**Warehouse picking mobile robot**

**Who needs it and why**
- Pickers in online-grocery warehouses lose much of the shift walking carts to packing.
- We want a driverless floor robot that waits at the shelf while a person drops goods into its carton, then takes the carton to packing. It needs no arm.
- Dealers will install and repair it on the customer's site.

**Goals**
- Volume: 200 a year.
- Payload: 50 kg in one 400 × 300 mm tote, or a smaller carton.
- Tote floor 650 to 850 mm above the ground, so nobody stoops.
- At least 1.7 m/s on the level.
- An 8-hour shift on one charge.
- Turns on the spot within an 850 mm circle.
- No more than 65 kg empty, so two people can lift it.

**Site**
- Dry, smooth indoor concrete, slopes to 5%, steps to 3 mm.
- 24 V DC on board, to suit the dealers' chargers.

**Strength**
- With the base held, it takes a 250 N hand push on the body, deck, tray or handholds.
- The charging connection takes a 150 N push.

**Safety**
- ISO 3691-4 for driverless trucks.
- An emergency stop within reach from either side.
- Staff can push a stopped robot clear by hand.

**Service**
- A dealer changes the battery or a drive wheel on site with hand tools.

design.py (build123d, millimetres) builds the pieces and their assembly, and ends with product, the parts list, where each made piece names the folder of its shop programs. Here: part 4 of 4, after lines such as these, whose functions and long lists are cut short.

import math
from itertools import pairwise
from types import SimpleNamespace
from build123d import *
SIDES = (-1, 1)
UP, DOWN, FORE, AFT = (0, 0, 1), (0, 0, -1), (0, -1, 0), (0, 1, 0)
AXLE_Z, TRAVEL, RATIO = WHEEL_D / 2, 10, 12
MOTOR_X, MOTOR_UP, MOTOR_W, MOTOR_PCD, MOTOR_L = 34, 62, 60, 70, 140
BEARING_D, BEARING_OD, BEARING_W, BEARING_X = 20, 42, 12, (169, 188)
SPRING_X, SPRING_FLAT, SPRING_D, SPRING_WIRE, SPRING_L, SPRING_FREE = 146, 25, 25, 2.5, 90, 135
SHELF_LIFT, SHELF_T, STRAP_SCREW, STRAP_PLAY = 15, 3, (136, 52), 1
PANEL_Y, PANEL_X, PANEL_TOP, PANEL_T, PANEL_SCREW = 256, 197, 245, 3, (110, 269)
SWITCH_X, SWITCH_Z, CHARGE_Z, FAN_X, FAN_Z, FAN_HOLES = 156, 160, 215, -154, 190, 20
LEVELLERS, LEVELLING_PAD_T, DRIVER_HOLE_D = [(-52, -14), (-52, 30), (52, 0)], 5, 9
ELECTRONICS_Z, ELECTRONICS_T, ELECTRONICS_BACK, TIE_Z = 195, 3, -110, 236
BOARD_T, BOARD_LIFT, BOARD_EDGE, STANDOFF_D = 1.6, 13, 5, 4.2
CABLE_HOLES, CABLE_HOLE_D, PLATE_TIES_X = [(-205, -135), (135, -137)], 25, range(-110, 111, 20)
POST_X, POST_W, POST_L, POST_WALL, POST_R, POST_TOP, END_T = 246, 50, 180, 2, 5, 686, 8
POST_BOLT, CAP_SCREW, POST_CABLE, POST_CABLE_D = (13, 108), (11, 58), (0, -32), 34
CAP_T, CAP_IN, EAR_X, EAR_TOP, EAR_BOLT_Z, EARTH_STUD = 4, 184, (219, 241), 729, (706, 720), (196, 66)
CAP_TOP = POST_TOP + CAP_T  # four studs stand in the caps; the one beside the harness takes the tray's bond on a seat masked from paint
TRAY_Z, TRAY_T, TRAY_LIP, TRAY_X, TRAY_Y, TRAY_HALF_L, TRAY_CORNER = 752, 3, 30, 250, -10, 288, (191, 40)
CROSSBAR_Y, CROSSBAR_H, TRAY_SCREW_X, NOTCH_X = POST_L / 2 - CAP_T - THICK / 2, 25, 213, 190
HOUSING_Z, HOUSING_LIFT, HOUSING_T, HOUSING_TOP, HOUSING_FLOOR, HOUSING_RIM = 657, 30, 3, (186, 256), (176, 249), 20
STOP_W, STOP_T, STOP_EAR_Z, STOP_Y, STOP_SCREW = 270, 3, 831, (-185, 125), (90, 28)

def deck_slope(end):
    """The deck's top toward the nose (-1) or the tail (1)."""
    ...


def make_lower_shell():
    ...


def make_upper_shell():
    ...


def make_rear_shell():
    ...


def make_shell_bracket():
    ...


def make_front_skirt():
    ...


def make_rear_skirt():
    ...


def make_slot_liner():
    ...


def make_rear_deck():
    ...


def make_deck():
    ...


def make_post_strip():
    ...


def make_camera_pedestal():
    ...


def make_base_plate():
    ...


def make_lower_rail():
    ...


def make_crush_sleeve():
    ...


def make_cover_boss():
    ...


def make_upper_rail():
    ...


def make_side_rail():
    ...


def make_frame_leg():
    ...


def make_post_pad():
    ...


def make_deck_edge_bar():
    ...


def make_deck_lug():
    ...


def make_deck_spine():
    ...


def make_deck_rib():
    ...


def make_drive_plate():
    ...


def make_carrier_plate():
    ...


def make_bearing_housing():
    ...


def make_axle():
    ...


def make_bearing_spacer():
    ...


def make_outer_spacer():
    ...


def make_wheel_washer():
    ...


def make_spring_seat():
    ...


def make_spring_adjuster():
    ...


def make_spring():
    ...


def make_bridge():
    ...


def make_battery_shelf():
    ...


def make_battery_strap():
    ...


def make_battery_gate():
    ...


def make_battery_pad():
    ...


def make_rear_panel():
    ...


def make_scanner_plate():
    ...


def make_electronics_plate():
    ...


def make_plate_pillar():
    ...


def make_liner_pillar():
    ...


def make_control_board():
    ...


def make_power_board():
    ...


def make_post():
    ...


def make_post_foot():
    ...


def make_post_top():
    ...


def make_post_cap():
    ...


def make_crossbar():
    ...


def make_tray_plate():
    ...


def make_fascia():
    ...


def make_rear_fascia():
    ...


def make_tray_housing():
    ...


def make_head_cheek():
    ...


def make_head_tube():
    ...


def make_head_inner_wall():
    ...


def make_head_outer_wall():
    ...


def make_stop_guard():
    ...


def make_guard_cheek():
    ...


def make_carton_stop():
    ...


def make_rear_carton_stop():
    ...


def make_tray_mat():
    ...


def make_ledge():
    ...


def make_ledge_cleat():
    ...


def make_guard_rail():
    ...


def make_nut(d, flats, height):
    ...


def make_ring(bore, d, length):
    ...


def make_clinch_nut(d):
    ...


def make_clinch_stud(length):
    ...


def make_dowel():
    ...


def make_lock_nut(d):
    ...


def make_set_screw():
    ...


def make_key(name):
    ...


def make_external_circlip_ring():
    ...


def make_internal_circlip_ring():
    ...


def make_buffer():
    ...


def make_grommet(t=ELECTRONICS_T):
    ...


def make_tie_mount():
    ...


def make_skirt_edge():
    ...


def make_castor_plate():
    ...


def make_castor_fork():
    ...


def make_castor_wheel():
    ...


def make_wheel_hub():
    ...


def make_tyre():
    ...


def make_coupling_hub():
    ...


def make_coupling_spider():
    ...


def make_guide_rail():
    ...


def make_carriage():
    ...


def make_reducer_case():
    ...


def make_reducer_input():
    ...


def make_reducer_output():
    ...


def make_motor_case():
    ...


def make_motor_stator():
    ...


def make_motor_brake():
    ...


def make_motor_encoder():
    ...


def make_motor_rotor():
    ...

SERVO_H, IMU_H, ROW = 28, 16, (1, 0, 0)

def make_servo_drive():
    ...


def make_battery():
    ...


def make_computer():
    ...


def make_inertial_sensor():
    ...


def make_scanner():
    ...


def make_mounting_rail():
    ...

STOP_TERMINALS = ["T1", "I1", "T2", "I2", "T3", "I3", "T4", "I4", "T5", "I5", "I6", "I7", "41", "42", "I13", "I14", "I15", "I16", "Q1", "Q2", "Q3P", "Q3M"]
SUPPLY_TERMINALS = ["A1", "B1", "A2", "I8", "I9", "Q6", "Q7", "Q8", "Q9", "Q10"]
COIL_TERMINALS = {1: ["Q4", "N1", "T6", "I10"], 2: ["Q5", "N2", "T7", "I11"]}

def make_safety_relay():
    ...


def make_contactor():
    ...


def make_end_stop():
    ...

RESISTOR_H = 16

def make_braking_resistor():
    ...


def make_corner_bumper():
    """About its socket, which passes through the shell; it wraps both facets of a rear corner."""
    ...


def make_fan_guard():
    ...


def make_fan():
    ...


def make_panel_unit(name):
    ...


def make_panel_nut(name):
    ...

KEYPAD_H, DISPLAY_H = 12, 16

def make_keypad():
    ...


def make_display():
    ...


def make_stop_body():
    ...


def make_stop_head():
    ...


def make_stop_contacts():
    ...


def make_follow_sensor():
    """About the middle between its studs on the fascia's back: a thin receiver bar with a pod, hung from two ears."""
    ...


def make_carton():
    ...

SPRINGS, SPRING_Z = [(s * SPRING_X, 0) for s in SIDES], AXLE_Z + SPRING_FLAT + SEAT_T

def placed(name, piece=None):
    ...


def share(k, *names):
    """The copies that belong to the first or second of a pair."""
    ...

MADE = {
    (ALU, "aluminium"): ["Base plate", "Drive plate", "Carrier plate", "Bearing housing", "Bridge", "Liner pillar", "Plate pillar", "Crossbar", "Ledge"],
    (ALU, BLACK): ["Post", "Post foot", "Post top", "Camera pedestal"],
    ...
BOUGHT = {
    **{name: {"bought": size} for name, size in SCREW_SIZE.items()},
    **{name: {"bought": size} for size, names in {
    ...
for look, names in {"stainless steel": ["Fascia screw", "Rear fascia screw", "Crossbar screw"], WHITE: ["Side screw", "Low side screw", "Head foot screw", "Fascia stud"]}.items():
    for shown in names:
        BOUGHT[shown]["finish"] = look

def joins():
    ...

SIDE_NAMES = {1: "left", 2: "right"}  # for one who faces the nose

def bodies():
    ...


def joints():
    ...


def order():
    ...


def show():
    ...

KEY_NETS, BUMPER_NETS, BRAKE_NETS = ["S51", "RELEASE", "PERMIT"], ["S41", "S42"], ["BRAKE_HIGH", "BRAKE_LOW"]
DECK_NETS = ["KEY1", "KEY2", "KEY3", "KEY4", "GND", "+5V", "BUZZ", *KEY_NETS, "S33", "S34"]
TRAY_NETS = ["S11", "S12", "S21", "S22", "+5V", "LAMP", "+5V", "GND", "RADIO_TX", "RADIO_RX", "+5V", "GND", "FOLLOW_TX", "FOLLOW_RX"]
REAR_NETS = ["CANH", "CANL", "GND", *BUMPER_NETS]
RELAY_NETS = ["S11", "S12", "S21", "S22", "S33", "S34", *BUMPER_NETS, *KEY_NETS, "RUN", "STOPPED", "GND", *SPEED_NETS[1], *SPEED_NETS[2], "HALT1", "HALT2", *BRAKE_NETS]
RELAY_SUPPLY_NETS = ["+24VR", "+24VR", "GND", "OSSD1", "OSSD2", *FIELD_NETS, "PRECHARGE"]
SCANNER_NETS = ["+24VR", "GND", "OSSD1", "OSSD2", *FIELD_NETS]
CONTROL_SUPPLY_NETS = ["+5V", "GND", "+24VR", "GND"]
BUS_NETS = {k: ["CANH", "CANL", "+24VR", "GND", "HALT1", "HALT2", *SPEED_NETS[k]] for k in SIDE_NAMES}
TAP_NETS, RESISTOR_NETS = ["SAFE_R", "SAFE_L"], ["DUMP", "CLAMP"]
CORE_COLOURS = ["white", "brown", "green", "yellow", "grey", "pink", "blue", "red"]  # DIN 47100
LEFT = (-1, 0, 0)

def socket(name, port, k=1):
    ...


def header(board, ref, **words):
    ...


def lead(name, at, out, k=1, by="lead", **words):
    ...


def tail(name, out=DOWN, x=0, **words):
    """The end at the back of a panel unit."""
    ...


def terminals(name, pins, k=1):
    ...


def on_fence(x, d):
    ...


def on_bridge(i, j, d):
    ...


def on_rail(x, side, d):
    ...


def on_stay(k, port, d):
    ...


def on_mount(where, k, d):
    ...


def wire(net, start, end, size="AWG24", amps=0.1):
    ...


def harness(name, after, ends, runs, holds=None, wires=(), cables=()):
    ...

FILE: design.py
def jumper(name, after, a, b, way, nets, size="AWG24", amps=0.1, cover="twisted", **holds):
    """Wires from pin to pin of two ends."""
    pins = [list(end.get("pins", range(1, len(nets) + 1))) for end in (a, b)]
    return harness(name, after, {"a": a, "b": b}, [{"via": ["a", *way, "b"], "cover": cover}], holds, [wire(net, f"a.{i}", f"b.{j}", size, amps) for net, i, j in zip(nets, *pins)])


def cable(name, after, a, b, way, kind, d, cores=(), **holds):
    """One jacketed cable; its cores are (net, colour, amps) from pin 1 on."""
    listed = {"cores": [[net, str(k), str(k), colour, amps] for k, (net, colour, amps) in enumerate(cores, 1)]} if cores else {}
    return harness(name, after, {"a": a, "b": b}, [["a", *way, "b"]], holds, cables=[{"kind": kind, "d": d, "from": "a", "to": "b", **listed}])


CHASSIS_DONE, DECK_FITTED_OUT, DECK_DONE, TRAY_DONE = "Gate screw-1", "Aerial nut-1", "Deck screw-1", "Head screw-4"


def cores(nets, amps):
    return [(net, colour, amps) for net, colour in zip(nets, CORE_COLOURS)]


def supply_harnesses():
    main, drive = "AWG12 silicone", "AWG14 silicone"
    return [
        harness("Battery cable", CHASSIS_DONE,
                {"battery": socket("Battery", "out"), "in": tail("Main switch", FORE, -5, by="screw"), "out": tail("Main switch", FORE, 5, by="screw"), "board": header("Power", "J1")},
                [["battery", 105, [116, 78, 265], [132, 100, 262], "upper", 135, "in"], ["out", 110, "lower", 100, [124, 98, 220], [104, 80, 226], "rear", 115, "front"],
                 ["battery", 172, [95, 30, 250], "front"], {"via": ["front", 45, "fence", 125, [86, -150, 275], "board"], "cover": "braid"}],
                {"rear": on_bridge(1, 1, 5), "front": on_bridge(1, -1, 10), "fence": on_fence(100, 10), "upper": on_mount("Strap", 1, 4.6), "lower": on_mount("Strap", 2, 4.6)},
                [wire("+BAT", "battery.2", "in.1", main, 22.5), wire("+24V", "out.1", "board.2", main, 22.5), wire("GND", "battery.1", "board.1", main, 22.5)]),
        harness("Chassis bond", CHASSIS_DONE, {"board": header("Power", "J8"), "bridge": lead("Bond screw", (0, 0, 0), ROW, 2, by="ring M5", row=UP)},
                [["board", 110, [66, -150, 250], "fence", 65, [76, -60, 236], "bridge"]], {"fence": on_fence(80, 4.6)}, [["GND", "board.1", "bridge.1", f"{main} green-yellow", 0]]),
        harness("Charging lead", CHASSIS_DONE, {"socket": tail("Charging socket", FORE, by="solder", pitch=6), "battery": socket("Battery", "charge")},
                [{"via": ["socket", 190, [156, 205, 235], [152, 196, 300], [122, 195, 326], "battery"], "cover": "twisted"}],
                wires=[wire("GND", "socket.1", "battery.1", drive, 10), wire("+CHARGE", "socket.2", "battery.2", drive, 10), wire("PILOT", "socket.3", "battery.3", drive)]),
        harness("Drive supply", CHASSIS_DONE,
                {"board": header("Power", "J2"), "first": terminals("Contactor", "13"), "second": terminals("Contactor", "24", 2),
                 "left": socket("Servo drive", "supply"), "right": {**socket("Servo drive", "supply", 2), "keyed": "black housings on the drives, yellow on the battery cable"}},
                [["board", 130, [150, -200, 290], [170, -213, 298], "first"], ["board", 115, [138, -170, 290], "fork"], ["second", 130, [195, -180, 312], [160, -168, 322], "fork"],
                 ["fork", 150, [160, -70, 318], "right"], {"via": ["fork", 85, [128, -98, 334], "rail 1", 265, "rail 2", 135, [-208, -62, 322], "left"], "cover": "braid"}],
                {"fork": {"at": [142, -135, 322], "along": AFT}, "rail 1": on_rail(95, DOWN, 8), "rail 2": on_rail(-160, DOWN, 8)},
                [wire("DRIVE_L", "board.2", "first.3", drive, 10), wire("DRIVE_R", "board.1", "first.1", drive, 10), wire("SAFE_L", "second.4", "left.2", drive, 10),
                 wire("SAFE_R", "second.2", "right.2", drive, 10), wire("GND", "board.4", "left.1", drive, 10), wire("GND", "board.3", "right.1", drive, 10)]),
        jumper("Contactor links", CHASSIS_DONE, terminals("Contactor", "24"), terminals("Contactor", "13", 2), [85, [194, -198, 296]], ["LINK_R", "LINK_L"], drive, 10),
        *[jumper(f"Coil wiring {k}", CHASSIS_DONE, terminals("Safety relay", COIL_TERMINALS[k]), terminals("Contactor", ["A1", "A2", "21", "22"], k), way,
                 [f"+COIL{k}", "GND", f"MIRROR{k}A", f"MIRROR{k}B"], "AWG22", 0.15)
          for k, way in ((1, [130, [238, -172, 332], [228, -210, 305]]), (2, [95, [226, -163, 326], [228, -180, 300]]))],
        jumper("Link taps", CHASSIS_DONE, header("Power", "J9"), terminals("Contactor", ["2T", "4T"], 2), [195, [140, -262, 275], [195, -238, 298], [213, -208, 300]], TAP_NETS, "AWG16 silicone", 5),
        jumper("Resistor lead", CHASSIS_DONE, header("Power", "J10"), lead("Braking resistor", (0, 0, RESISTOR_H), UP, row=AFT), [90, [172, -270, 256]], RESISTOR_NETS, "AWG16 silicone", 10),
        jumper("Relay supply", CHASSIS_DONE, header("Power", "J7"), terminals("Safety relay", SUPPLY_TERMINALS),
               [215, [160, -240, 285], [195, -205, 322], [205, -165, 334]], RELAY_SUPPLY_NETS, "AWG24", 0.8),
        jumper("Control supply", CHASSIS_DONE, header("Power", "J5"), header("Control", "J1"), [75, [49, -226, 250]], CONTROL_SUPPLY_NETS, "AWG22", 0.7),
        jumper("Computer supply", CHASSIS_DONE, header("Power", "J3"), socket("Computer", "supply"),
               [145, [45, -260, 246], [0, -268, 226], "mount", 175, [-76, -245, 212], [-77, -160, 212], [-88, -143, 214]], ["+12V", "GND"], "AWG20", 1.3, mount=on_mount("Plate", 1, 3.5)),
        cable("Scanner system cable", CHASSIS_DONE, header("Power", "J6"), socket("Scanner", "system"),
              [260, [156, -182, 256], [142, -142, 235], [*CABLE_HOLES[1], ELECTRONICS_Z], [134, -152, 140], "base", 110, [34, -168, 128]], "8x0.14 cable", 5,
              cores(SCANNER_NETS, 0.3), base=on_mount("Base", 2, 5))]


def drive_harnesses(k, s, fence_x, bus_way):
    side = SIDE_NAMES[k].capitalize()
    phases = [(f"{phase}{k}", colour, 10) for phase, colour in zip("UVW", ("brown", "black", "grey"))] + [(f"PE{k}", "green-yellow", 0)]
    tracks = [f"ENCODER{k}_{track}" for track in ("SUPPLY", "RETURN", "CLOCK+", "CLOCK-", "DATA+", "DATA-")]
    return [
        cable(f"{side} motor cable", CHASSIS_DONE, lead("Motor encoder", (-s * 10, -12, MOTOR_L), UP, k), {**socket("Servo drive", "motor", k), "keyed": "labelled L and R"}, [265, [s * 112, -16, 356], "stay", 22],
              "4x1.5 screened robot cable", 7.5, phases, stay=on_stay(k, "motor", 7.5)),
        cable(f"{side} encoder cable", CHASSIS_DONE, lead("Motor encoder", (s * 10, 4, MOTOR_L), UP, k), socket("Servo drive", "encoder", k), [235, [s * 122, 0, 348], "stay", 28],
              "6x0.14 screened twisted-pair robot cable", 5.5, cores(tracks, 0.1), stay=on_stay(k, "encoder", 5.5)),
        cable(f"{side} brake lead", CHASSIS_DONE, lead("Motor encoder", (s * 10, -18, MOTOR_L), UP, k), header("Control", f"J{k + 11}", keyed="both brake sockets are alike and may be swapped"),
              [160, [s * 36, -42, 316], [s * 24, -66, 275], "fence", 115, [s * 18, -150, 262]], "2x0.25 robot cable", 3.4, cores(BRAKE_NETS, 0.25), fence=on_fence(s * 20, 3.4)),
        cable(f"{side} bus cable", CHASSIS_DONE, header("Control", f"J{k + 1}", keyed="both drive sockets are alike and may be swapped"), socket("Servo drive", "control", k), bus_way,
              "8x0.14 screened twisted-pair cable", 5, cores(BUS_NETS[k], 0.1), fence=on_fence(fence_x, 5))]


def signal_harnesses():
    return [
        harness("Rear harness", CHASSIS_DONE,
                {"bus": header("Control", "J4"), "supply": header("Power", "J4"), "left": socket("Corner bumper", "port"), "right": socket("Corner bumper", "port", 2),
                 "battery": socket("Battery", "can"), "fan": {"on": "Fan-1", "by": "lead", "at": [FAN_X, PANEL_Y - 8, FAN_Z + 25], "out": UP}},
                [{"via": ["bus", 95, [-22, -145, 247], "fence"], "cover": "twisted"}, {"via": ["supply", 195, [50, -170, 268], [-10, -135, 272], "fence"], "cover": "twisted"},
                 {"via": ["fence", 105, [-54, -72, 231], [-78, -83, 227], [-96, -76, 226], "front", 115, "rear"], "cover": "braid"}, {"via": ["rear", 68, "battery"], "cover": "twisted"},
                 {"via": ["rear", 95, [-120, 90, 230], "side", 142, [-148, 228, 240], "fan"], "cover": "twisted"},
                 {"via": ["rear", 200, [-112, 88, 212], [-170, 104, 150], "left base", 150, [-222, 150, 130], [-205, 190, 165], "left"], "cover": "twisted"},
                 {"via": ["rear", 150, [-96, 88, 208], [-80, 92, 150], "rail 1", 140, "rail 2", 140, [150, 100, 145], "right base", 150, [224, 150, 130], [218, 190, 165], "right"], "cover": "twisted"}],
                {"fence": on_fence(-40, 5), "front": on_bridge(-1, -1, 5), "rear": on_bridge(-1, 1, 5), "side": on_mount("Strap", 3, 3),
                 "left base": on_mount("Base", 3, 3), "right base": on_mount("Base", 4, 3), "rail 1": on_mount("Frame", 1, 3), "rail 2": on_mount("Frame", 2, 3)},
                [*[wire(net, f"bus.{k}", end) for k, (net, end) in enumerate(zip(REAR_NETS, ("battery.1", "battery.2", "battery.3", "left.1", "right.2")), 1)], wire("S40", "left.2", "right.1"),
                 wire("+12V", "supply.1", "fan.1", "AWG22"), wire("GND", "supply.2", "fan.2", "AWG22")]),
        jumper("Inertial sensor lead", CHASSIS_DONE, header("Control", "J5"), socket("Inertial sensor", "port"), [85, [5, -146, 244], "fence", 65, [0, -72, 260]],
               ["+5V", "GND", "IMU_TX", "IMU_RX"], cover="sleeve", fence=on_fence(0, 4)),
        jumper("Stop circuit", CHASSIS_DONE, header("Control", "J9"), terminals("Safety relay", STOP_TERMINALS),
               [265, [44, -172, 290], [112, -154, 340], [160, -144, 342]], RELAY_NETS, cover="yellow braid"),
        cable("USB link", CHASSIS_DONE, socket("Computer", "control"), header("Control", "J10", out=UP), [225, [-122, -122, 258], [-110, -150, 295], [-68, -205, 296]], "USB cable", 4),
        cable("Scanner network", CHASSIS_DONE, socket("Computer", "lan"), socket("Scanner", "lan"),
              [210, [*CABLE_HOLES[0], ELECTRONICS_Z], [-170, -155, 135], "base", 110, [-34, -168, 128]], "Cat6", 4, base=on_mount("Base", 1, 4))]


def deck_harnesses():
    ends = ["keypad.1", "keypad.2", "keypad.3", "keypad.4", "keypad.5", "buzzer.1", "buzzer.2", "key.1", "key.2", "key.3", "reset.1", "reset.2"]
    return [
        harness("Deck harness", DECK_FITTED_OUT,
                {"board": header("Control", "J7", after=DECK_DONE), "keypad": lead("Keypad", (36, -13, -KEYPAD_H / 2), FORE, row=ROW), "key": tail("Key switch"), "buzzer": tail("Buzzer"), "reset": tail("Reset button")},
                [{"via": ["board", 205, [8, -165, 300], [8, -135, 365], "front", 85, "middle"], "cover": "braid"}, ["middle", 39, "keypad"], ["middle", 90, [22, 8, 368], [46, 27, 358], "key"],
                 ["middle", 110, [35, 6, 372], [76, 26, 361], "buzzer"], ["middle", 100, [-12, 6, 376], "side", 95, [-132, 27, 360], "reset"]],
                {"front": on_mount("Deck", 3, 6.5), "middle": on_mount("Deck", 1, 6.5), "side": on_mount("Deck", 2, 3)},
                [wire(net, f"board.{k}", end) for k, (net, end) in enumerate(zip(DECK_NETS, ends), 1)]),
        jumper("Display lead", DECK_DONE, header("Control", "J6"), lead("Display", (0, 0, -DISPLAY_H), list(-deck_slope(-1).z_dir), row=ROW), [170, [-40, -150, 300]],
               ["+3V3", "GND", "SCL", "SDA"], "AWG26", cover="sleeve"),
        cable("Camera lead", "Camera nut-1", tail("Camera"), {**socket("Computer", "camera"), "after": DECK_DONE},
              [125, [-18, 116, 365], [-40, 136, 367], [-62, 116, 379], "rear", 145, [-66, 54, 369], [-112, 30, 368], "middle", 85, "front", 200, [-130, -128, 345], [-144, -118, 262]], "USB cable", 3.2, rear=on_mount("Rear deck", 1, 3.2),
              middle={**on_mount("Deck", 4, 3.2), "after": DECK_DONE}, front={**on_mount("Deck", 5, 3.2), "after": DECK_DONE}),
        cable("Aerial lead", DECK_FITTED_OUT, tail("Aerial"), {**socket("Computer", "aerial"), "after": DECK_DONE},
              [95, [135, 16, 362], "right", 140, "middle", 155, [-100, -48, 372], "left", 200, [-160, -128, 345], [-168, -130, 250]], "coax", 2,
              right=on_mount("Deck", 6, 2), middle=on_mount("Deck", 7, 2), left=on_mount("Deck", 8, 2))]


TRAY_PLUG = {"by": "Micro-Fit 2x7", "at": [-205, -POST_CABLE[1], 735], "row": AFT}  # the tray parts from the post here


def post_harness():
    """Threaded down the left post, small plug first."""
    x, y = -POST_X - POST_CABLE[0], -POST_CABLE[1]
    return harness(
        "Post harness", "Crossbar screw-8",
        {"board": header("Control", "J8"), "tray": {**TRAY_PLUG, "out": LEFT, "mates": "Tray harness.post"},
         "bridge": lead("Bond screw", (0, 0, 0), LEFT, by="ring M5", row=UP), "earth": lead("Earth stud", (0, 0, 0), FORE, 2, by="ring M6", row=UP)},
        [{"via": ["board", 100, [-56, -148, 246], "fence", 165, [-82, -66, 275], [-104, -76, 340], "rail 1", 60, "rail 2", 495, [-236, -45, 348], [x, y - 20, 352], [x, y, 385], [x, y, POST_TOP], "top", 50, "tray"],
          "cover": "braid"},
         ["bridge", 180, [-78, -50, 245], [-98, -72, 338], "rail 1"], ["top", 95, [-226, 22, 722], [-202, 28, 700], "earth"]],
        {"fence": on_fence(-80, 5), "rail 1": on_rail(-135, AFT, 6), "rail 2": on_rail(-192, AFT, 6), "top": {"at": [x, y, CAP_TOP + 14], "along": UP}},
        [*[wire(net, f"board.{k}", f"tray.{k}", "AWG26") for k, net in enumerate(TRAY_NETS, 1)], ["GND", "bridge.1", "earth.1", "AWG14 silicone green-yellow", 0]])


def tray_harness():
    """Under the tray, with a plug at each unit. Each channel of the stop circuit runs through both buttons."""
    ends = ["left.1", "right.2", "left.3", "right.4", "lamp.1", "lamp.2", *[f"{unit}.{k}" for unit in ("radio", "sensor") for k in (1, 2, 3, 4)]]
    return harness(
        "Tray harness", TRAY_DONE,
        {"post": {**TRAY_PLUG, "out": ROW, "mates": "Post harness.tray"}, "lamp": socket("Status lamp", "port"), "radio": socket("Follow radio", "port"), "sensor": socket("Follow sensor", "port"),
         "left": socket("Stop button contacts", "port"), "right": socket("Stop button contacts", "port", 2)},
        [{"via": ["post", 55, "m1", 100, [-112, 5, 738], "m5", 150, [-NOTCH_X, -CROSSBAR_Y, 729], "m6", 140, "m7"], "cover": "braid"},
         {"via": ["m5", 120, [-208, -10, 730], [-224, -2, 708], "left"], "cover": "sleeve"},
         {"via": ["m1", 112, "m2", 110, "m3", 110, "m4", 97, [210, 8, 730], [224, 1, 708], "right"], "cover": "sleeve"},
         ["m7", 105, [-10, -232, 728], [12, -245, 719], "radio"], ["m7", 110, [-20, -245, 733], [-4, -274, 721], "lamp"], ["m7", 128, [-36, -240, 738], [-50, -282, 730], "sensor"]],
        {f"m{k}": on_mount("Tray", k, 3 if k in (2, 3, 4) else 4.5) for k in range(1, 8)},
        [*[wire(net, f"post.{k}", end, "AWG26") for k, (net, end) in enumerate(zip(TRAY_NETS, ends), 1)],
         wire("S10", "left.2", "right.1", "AWG26"), wire("S20", "left.4", "right.3", "AWG26")])


def harnesses():
    return [*supply_harnesses(), *drive_harnesses(1, -1, -60, [94, [-46, -142, 250], "fence", 195, [-84, -58, 258], [-160, -46, 294]]),
            *drive_harnesses(2, 1, 40, [88, [29, -139, 250], "fence", 250, [74, -62, 262], [190, -58, 302]]), *signal_harnesses(), *deck_harnesses(), post_harness(), tray_harness()]


if __name__ == "__main__":
    assembly = Compound(children=[
        *placed("Base plate", make_base_plate()),  # Base plate
        *placed("Castor plate", make_castor_plate()),  # Castor plate
        *placed("Castor fork", make_castor_fork()),  # Castor fork
        *placed("Castor wheel", make_castor_wheel()),  # Castor wheel
        *placed("Castor nut", make_lock_nut(6)),  # Castor nut
        *placed("Castor screw"),  # Castor screw
        *placed("Dowel", make_dowel()),  # Dowel
        *placed("Lower buffer", make_buffer()),  # Lower buffer
        *placed("Upper buffer", make_buffer()),  # Upper buffer
        *placed("Drive plate", make_drive_plate()),  # Drive plate
        *placed("Drive plate screw"),  # Drive plate screw
        *placed("Guide rail", make_guide_rail()),  # Guide rail
        *placed("Carriage", make_carriage()),  # Carriage
        *placed("Rail screw"),  # Rail screw
        *placed("Carrier plate", make_carrier_plate()),  # Carrier plate
        *placed("Carriage screw"),  # Carriage screw
        *placed("Reducer case", make_reducer_case()),  # Reducer case
        *placed("Reducer output", make_reducer_output()),  # Reducer output
        *placed("Reducer input", make_reducer_input()),  # Reducer input
        *placed("Reducer screw"),  # Reducer screw
        *placed("Motor case", make_motor_case()),  # Motor case
        *placed("Motor stator", make_motor_stator()),  # Motor stator
        *placed("Motor rotor", make_motor_rotor()),  # Motor rotor
        *placed("Motor brake", make_motor_brake()),  # Motor brake
        *placed("Motor encoder", make_motor_encoder()),  # Motor encoder
        *placed("Motor screw"),  # Motor screw
        *placed("Coupling hub", make_coupling_hub()),  # Coupling hub
        *placed("Coupling spider", make_coupling_spider()),  # Coupling spider
        *placed("Coupling screw", make_set_screw()),  # Coupling screw
        *placed("Reducer key", make_key("Reducer key")),  # Reducer key
        *placed("Axle key", make_key("Axle key")),  # Axle key
        *placed("Bearing housing", make_bearing_housing()),  # Bearing housing
        *placed("Housing screw"),  # Housing screw
        *placed("Axle", make_axle()),  # Axle
        *placed("Bearing inner ring", make_ring(BEARING_D, 27, BEARING_W)),  # Bearing inner ring
        *placed("Bearing outer ring", make_ring(27.2, BEARING_OD, BEARING_W)),  # Bearing outer ring
        *placed("Bearing spacer", make_bearing_spacer()),  # Bearing spacer
        *placed("Outer spacer", make_outer_spacer()),  # Outer spacer
        *placed("Shaft circlip", make_external_circlip_ring()),  # Shaft circlip
        *placed("Bore circlip", make_internal_circlip_ring()),  # Bore circlip
        *placed("Wheel key", make_key("Wheel key")),  # Wheel key
        *placed("Wheel hub", make_wheel_hub()),  # Wheel hub
        *placed("Tyre", make_tyre()),  # Tyre
        *placed("Wheel washer", make_wheel_washer()),  # Wheel washer
        *placed("Wheel screw"),  # Wheel screw
        *placed("Spring seat", make_spring_seat()),  # Spring seat
        *placed("Spring", make_spring()),  # Spring
        *placed("Spring adjuster", make_spring_adjuster()),  # Spring adjuster
        *placed("Adjuster nut", make_nut(12, 18, 6)),  # Adjuster nut
        *placed("Adjuster lock nut", make_nut(12, 18, 6)),  # Adjuster lock nut
        *placed("Bridge", make_bridge()),  # Bridge
        *placed("Bridge screw"),  # Bridge screw
        *placed("Bond screw"),  # Bond screw
        *placed("Servo drive", make_servo_drive()),  # Servo drive
        *placed("Servo screw"),  # Servo screw
        *placed("Inertial sensor", make_inertial_sensor()),  # Inertial sensor
        *placed("Sensor screw"),  # Sensor screw
        *placed("Lower rail", make_lower_rail()),  # Lower rail
        *placed("Upper rail", make_upper_rail()),  # Upper rail
        *placed("Side rail", make_side_rail()),  # Side rail
        *placed("Frame leg", make_frame_leg()),  # Frame leg
        *placed("Post pad", make_post_pad()),  # Post pad
        *placed("Deck rib", make_deck_rib()),  # Deck rib
        *placed("Deck spine", make_deck_spine()),  # Deck spine
        *placed("Deck edge bar", make_deck_edge_bar()),  # Deck edge bar
        *placed("Deck lug", make_deck_lug()),  # Deck lug
        *placed("Cover boss", make_cover_boss()),  # Cover boss
        *placed("Crush sleeve", make_crush_sleeve()),  # Crush sleeve
        *placed("Frame bolt"),  # Frame bolt
        *placed("Frame nut", make_lock_nut(8)),  # Frame nut
        *placed("Shelf spacer", make_ring(5.3, 12, SHELF_LIFT)),  # Shelf spacer
        *placed("Battery shelf", make_battery_shelf()),  # Battery shelf
        *placed("Battery", make_battery()),  # Battery
        *placed("Battery strap", make_battery_strap()),  # Battery strap
        *placed("Battery gate", make_battery_gate()),  # Battery gate
        *placed("Battery pad", make_battery_pad()),  # Battery pad
        *placed("Gate screw"),  # Gate screw
        *placed("Gate nut", make_clinch_nut(4)),  # Gate nut
        *placed("Strap screw"),  # Strap screw
        *placed("Rear panel", make_rear_panel()),  # Rear panel
        *placed("Panel screw"),  # Panel screw
        *placed("Main switch", make_panel_unit("Main switch")),  # Main switch
        *placed("Charging socket", make_panel_unit("Charging socket")),  # Charging socket
        *placed("Fan", make_fan()),  # Fan
        *placed("Fan screw"),  # Fan screw
        *placed("Fan nut", make_lock_nut(4)),  # Fan nut
        *placed("Fan guard", make_fan_guard()),  # Fan guard
        *placed("Levelling screw"),  # Levelling screw
        *placed("Levelling pad", make_ring(4.3, 12, LEVELLING_PAD_T)),  # Levelling pad
        *placed("Scanner plate", make_scanner_plate()),  # Scanner plate
        *placed("Scanner", make_scanner()),  # Scanner
        *placed("Scanner screw"),  # Scanner screw
        *placed("Liner pillar", make_liner_pillar()),  # Liner pillar
        *placed("Plate pillar", make_plate_pillar()),  # Plate pillar
        *placed("Pillar screw"),  # Pillar screw
        *placed("Slot liner", make_slot_liner()),  # Slot liner
        *placed("Liner screw"),  # Liner screw
        *placed("Electronics plate", make_electronics_plate()),  # Electronics plate
        *placed("Plate screw"),  # Plate screw
        *placed("Grommet", make_grommet()),  # Grommet
        *placed("Computer", make_computer()),  # Computer
        *placed("Computer nut", make_lock_nut(4)),  # Computer nut
        *placed("Computer stud", make_clinch_stud(12)),  # Computer stud
        *placed("Mounting rail stud", make_clinch_stud(10)),  # Mounting rail stud
        *placed("Braking resistor", make_braking_resistor()),  # Braking resistor
        *placed("Resistor stud", make_clinch_stud(12)),  # Resistor stud
        *placed("Resistor nut", make_lock_nut(4)),  # Resistor nut
        *placed("Board standoff", make_ring(3, STANDOFF_D, ELECTRONICS_T + BOARD_LIFT)),  # Board standoff
        *placed("Board screw"),  # Board screw
        *placed("Control board", make_control_board()),  # Control board
        *placed("Power board", make_power_board()),  # Power board
        *placed("Mounting rail", make_mounting_rail()),  # Mounting rail
        *placed("Mounting rail nut", make_lock_nut(4)),  # Mounting rail nut
        *placed("End stop", make_end_stop()),  # End stop
        *placed("Safety relay", make_safety_relay()),  # Safety relay
        *placed("Contactor", make_contactor()),  # Contactor
        *placed("Post foot", make_post_foot()),  # Post foot
        *placed("Post", make_post()),  # Post
        *placed("Post top", make_post_top()),  # Post top
        *placed("Post bolt"),  # Post bolt
        *placed("Post strip", make_post_strip()),  # Post strip
        *placed("Deck", make_deck()),  # Deck
        *placed("Rear deck", make_rear_deck()),  # Rear deck
        *placed("Deck screw"),  # Deck screw
        *placed("Deck edge screw"),  # Deck edge screw
        *placed("Deck nut", make_clinch_nut(4)),  # Deck nut
        *placed("Display", make_display()),  # Display
        *placed("Keypad", make_keypad()),  # Keypad
        *placed("Keypad screw"),  # Keypad screw
        *placed("Reset button", make_panel_unit("Reset button")),  # Reset button
        *placed("Key switch", make_panel_unit("Key switch")),  # Key switch
        *placed("Buzzer", make_panel_unit("Buzzer")),  # Buzzer
        *placed("Aerial", make_panel_unit("Aerial")),  # Aerial
        *placed("Camera pedestal", make_camera_pedestal()),  # Camera pedestal
        *placed("Camera", make_panel_unit("Camera")),  # Camera
        *placed("Post cap", make_post_cap()),  # Post cap
        *placed("Cap screw"),  # Cap screw
        *placed("Head foot nut", make_clinch_nut(4)),  # Head foot nut
        *placed("Head foot screw"),  # Head foot screw
        *placed("Cap grommet", make_grommet(CAP_T)),  # Cap grommet
        *placed("Earth stud"),  # Earth stud
        *placed("Earth nut", make_lock_nut(6)),  # Earth nut
        *placed("Crossbar", make_crossbar()),  # Crossbar
        *placed("Crossbar screw"),  # Crossbar screw
        *placed("Tray plate", make_tray_plate()),  # Tray plate
        *placed("Tray screw"),  # Tray screw
        *placed("Lip nut", make_clinch_nut(4)),  # Lip nut
        *placed("Carton stop nut", make_clinch_nut(5)),  # Carton stop nut
        *placed("Carton stop", make_carton_stop()),  # Carton stop
        *placed("Rear carton stop", make_rear_carton_stop()),  # Rear carton stop
        *placed("Carton stop screw"),  # Carton stop screw
        *placed("Tray mat", make_tray_mat()),  # Tray mat
        *placed("Ledge", make_ledge()),  # Ledge
        *placed("Ledge cleat", make_ledge_cleat()),  # Ledge cleat
        *placed("Ledge screw"),  # Ledge screw
        *placed("Cleat screw"),  # Cleat screw
        *placed("Cleat nut", make_clinch_nut(4)),  # Cleat nut
        *placed("Guard rail", make_guard_rail()),  # Guard rail
        *placed("Guard screw"),  # Guard screw
        *placed("Status lamp", make_panel_unit("Status lamp")),  # Status lamp
        *placed("Follow radio", make_panel_unit("Follow radio")),  # Follow radio
        *placed("Fascia", make_fascia()),  # Fascia
        *placed("Rear fascia", make_rear_fascia()),  # Rear fascia
        *placed("Fascia screw"),  # Fascia screw
        *placed("Rear fascia screw"),  # Rear fascia screw
        *placed("Follow sensor", make_follow_sensor()),  # Follow sensor
        *placed("Fascia stud", make_clinch_stud(12)),  # Fascia stud
        *placed("Stud nut", make_lock_nut(4)),  # Stud nut
        *placed("Housing standoff", make_nut(4, 7, HOUSING_LIFT)),  # Housing standoff
        *placed("Standoff screw"),  # Standoff screw
        *placed("Tray housing", make_tray_housing()),  # Tray housing
        *placed("Tray housing screw"),  # Tray housing screw
        *placed("Head inner wall", make_head_inner_wall()),  # Head inner wall
        *placed("Head outer wall", make_head_outer_wall()),  # Head outer wall
        *placed("Stop guard", make_stop_guard()),  # Stop guard
        *placed("Head tube", make_head_tube()),  # Head tube
        *placed("Head cheek", make_head_cheek()),  # Head cheek
        *placed("Guard cheek", make_guard_cheek()),  # Guard cheek
        *placed("Head screw"),  # Head screw
        *placed("Stop button", make_stop_body()),  # Stop button
        *placed("Stop button head", make_stop_head()),  # Stop button head
        *placed("Stop button contacts", make_stop_contacts()),  # Stop button contacts
        *placed("Stop button nut", make_ring(16, 20, 4)),  # Stop button nut
        *placed("Lower shell", make_lower_shell()),  # Lower shell
        *placed("Upper shell", make_upper_shell()),  # Upper shell
        *placed("Rear shell", make_rear_shell()),  # Rear shell
        *placed("Shell bracket", make_shell_bracket()),  # Shell bracket
        *placed("Corner bumper", make_corner_bumper()),  # Corner bumper
        *placed("Low side screw"),  # Low side screw
        *placed("Side screw"),  # Side screw
        *placed("Front skirt", make_front_skirt()),  # Front skirt
        *placed("Rear skirt", make_rear_skirt()),  # Rear skirt
        *placed("Skirt screw"),  # Skirt screw
        *placed("Skirt edge", make_skirt_edge()),  # Skirt edge
        *placed("Deck tie mount", make_tie_mount()),  # Deck tie mount
        *placed("Tray tie mount", make_tie_mount()),  # Tray tie mount
        *placed("Rear deck tie mount", make_tie_mount()),  # Rear deck tie mount
        *placed("Plate tie mount", make_tie_mount()),  # Plate tie mount
        *placed("Base tie mount", make_tie_mount()),  # Base tie mount
        *placed("Frame tie mount", make_tie_mount()),  # Frame tie mount
        *placed("Strap tie mount", make_tie_mount()),  # Strap tie mount
        *placed("Carton", make_carton()),  # Carton
        *placed("Main switch nut", make_panel_nut("Main switch")),  # Main switch nut
        *placed("Charging socket nut", make_panel_nut("Charging socket")),  # Charging socket nut
        *placed("Reset button nut", make_panel_nut("Reset button")),  # Reset button nut
        *placed("Key switch nut", make_panel_nut("Key switch")),  # Key switch nut
        *placed("Buzzer nut", make_panel_nut("Buzzer")),  # Buzzer nut
        *placed("Aerial nut", make_panel_nut("Aerial")),  # Aerial nut
        *placed("Status lamp nut", make_panel_nut("Status lamp")),  # Status lamp nut
        *placed("Follow radio nut", make_panel_nut("Follow radio")),  # Follow radio nut
        *placed("Camera nut", make_panel_nut("Camera")),  # Camera nut
    ])

    product = {
        "name": "Warehouse picking mobile robot",
        "yearly": 200,
        "pieces": {**{name: {"folder": name.lower().replace(" ", "_"), "material": material, "finish": finish} for (material, finish), names in MADE.items() for name in names}, **BOUGHT},
        "bodies": bodies(),
        "joins": joins(),
        "joints": joints(),
        "stops": [{"joint": f"{side} suspension", "at": at, "between": [f"Carrier plate-{k}", f"{buffer}-{k}"]}
                  for k, side in SIDE_NAMES.items() for at, buffer in ((-TRAVEL, "Lower buffer"), (TRAVEL, "Upper buffer"))],
        "springs": [{"copy": f"Spring-{k}", "from": [f"{side} carrier", [x, y, SPRING_Z]], "to": ["chassis", [x, y, SPRING_Z + SPRING_L]]}
                    for (k, side), (x, y) in zip(SIDE_NAMES.items(), SPRINGS)],
        "couples": [{"follows": f"{side} rotor", "drive": f"{side} wheel", "ratio": s * RATIO, "between": share(k, "Reducer input", "Reducer output"), "unit": True}
                    for s, (k, side) in zip(SIDES, SIDE_NAMES.items())],
        # 0.64 N m x 12 x 0.9; 250 rpm on a 150 mm wheel is 2 m/s. For smooth concrete: slopes to 5%, steps to 3 mm.
        # The drives brake with 140 N at most, on any slope, and the brakes with 142: laden and with drag that is felt as 1.5 m/s2, and castors lift from 1.9.
        # Starts and bends are kept to 1.0 m/s2, against 2.1.
        "drives": [{"joint": f"{side} wheel", "by": share(k, "Motor stator", "Motor rotor"), "rated": 6.9, "peak": 14, "speed": 1500, "brake": True} for k, side in SIDE_NAMES.items()],
        "rolls": {"along": FORE, "wheels": [[f"{side} wheel", f"Tyre-{k}"] for k, side in SIDE_NAMES.items()] + [[f"castor wheel {k}", f"Castor wheel-{k}"] for k in range(1, 5)]},
        "tools": [{"on": "Tray plate-1", "at": [0, sum(STOP_Y) / 2, TRAY_Z], "payload_kg": 50}],
        "carries": [{"on": ["Tray mat-1"], "newtons": 490}],
        "harnesses": harnesses(),
        "order": order(),
        "show": show(),
        "spec": {"grams": 50000, "volts": 24, "run_hours": 8,
                 "loads": [*[{"on": f"{name}-1", "newtons": 250, "way": way} for name, way in (("Head tube", LEFT), ("Fascia", AFT), ("Carton stop", FORE), ("Deck", DOWN), ("Upper shell", AFT))],
                           {"on": "Charging socket-1", "newtons": 150, "way": FORE}]},  # a hand's full force, for strength, with the base blocked
    }
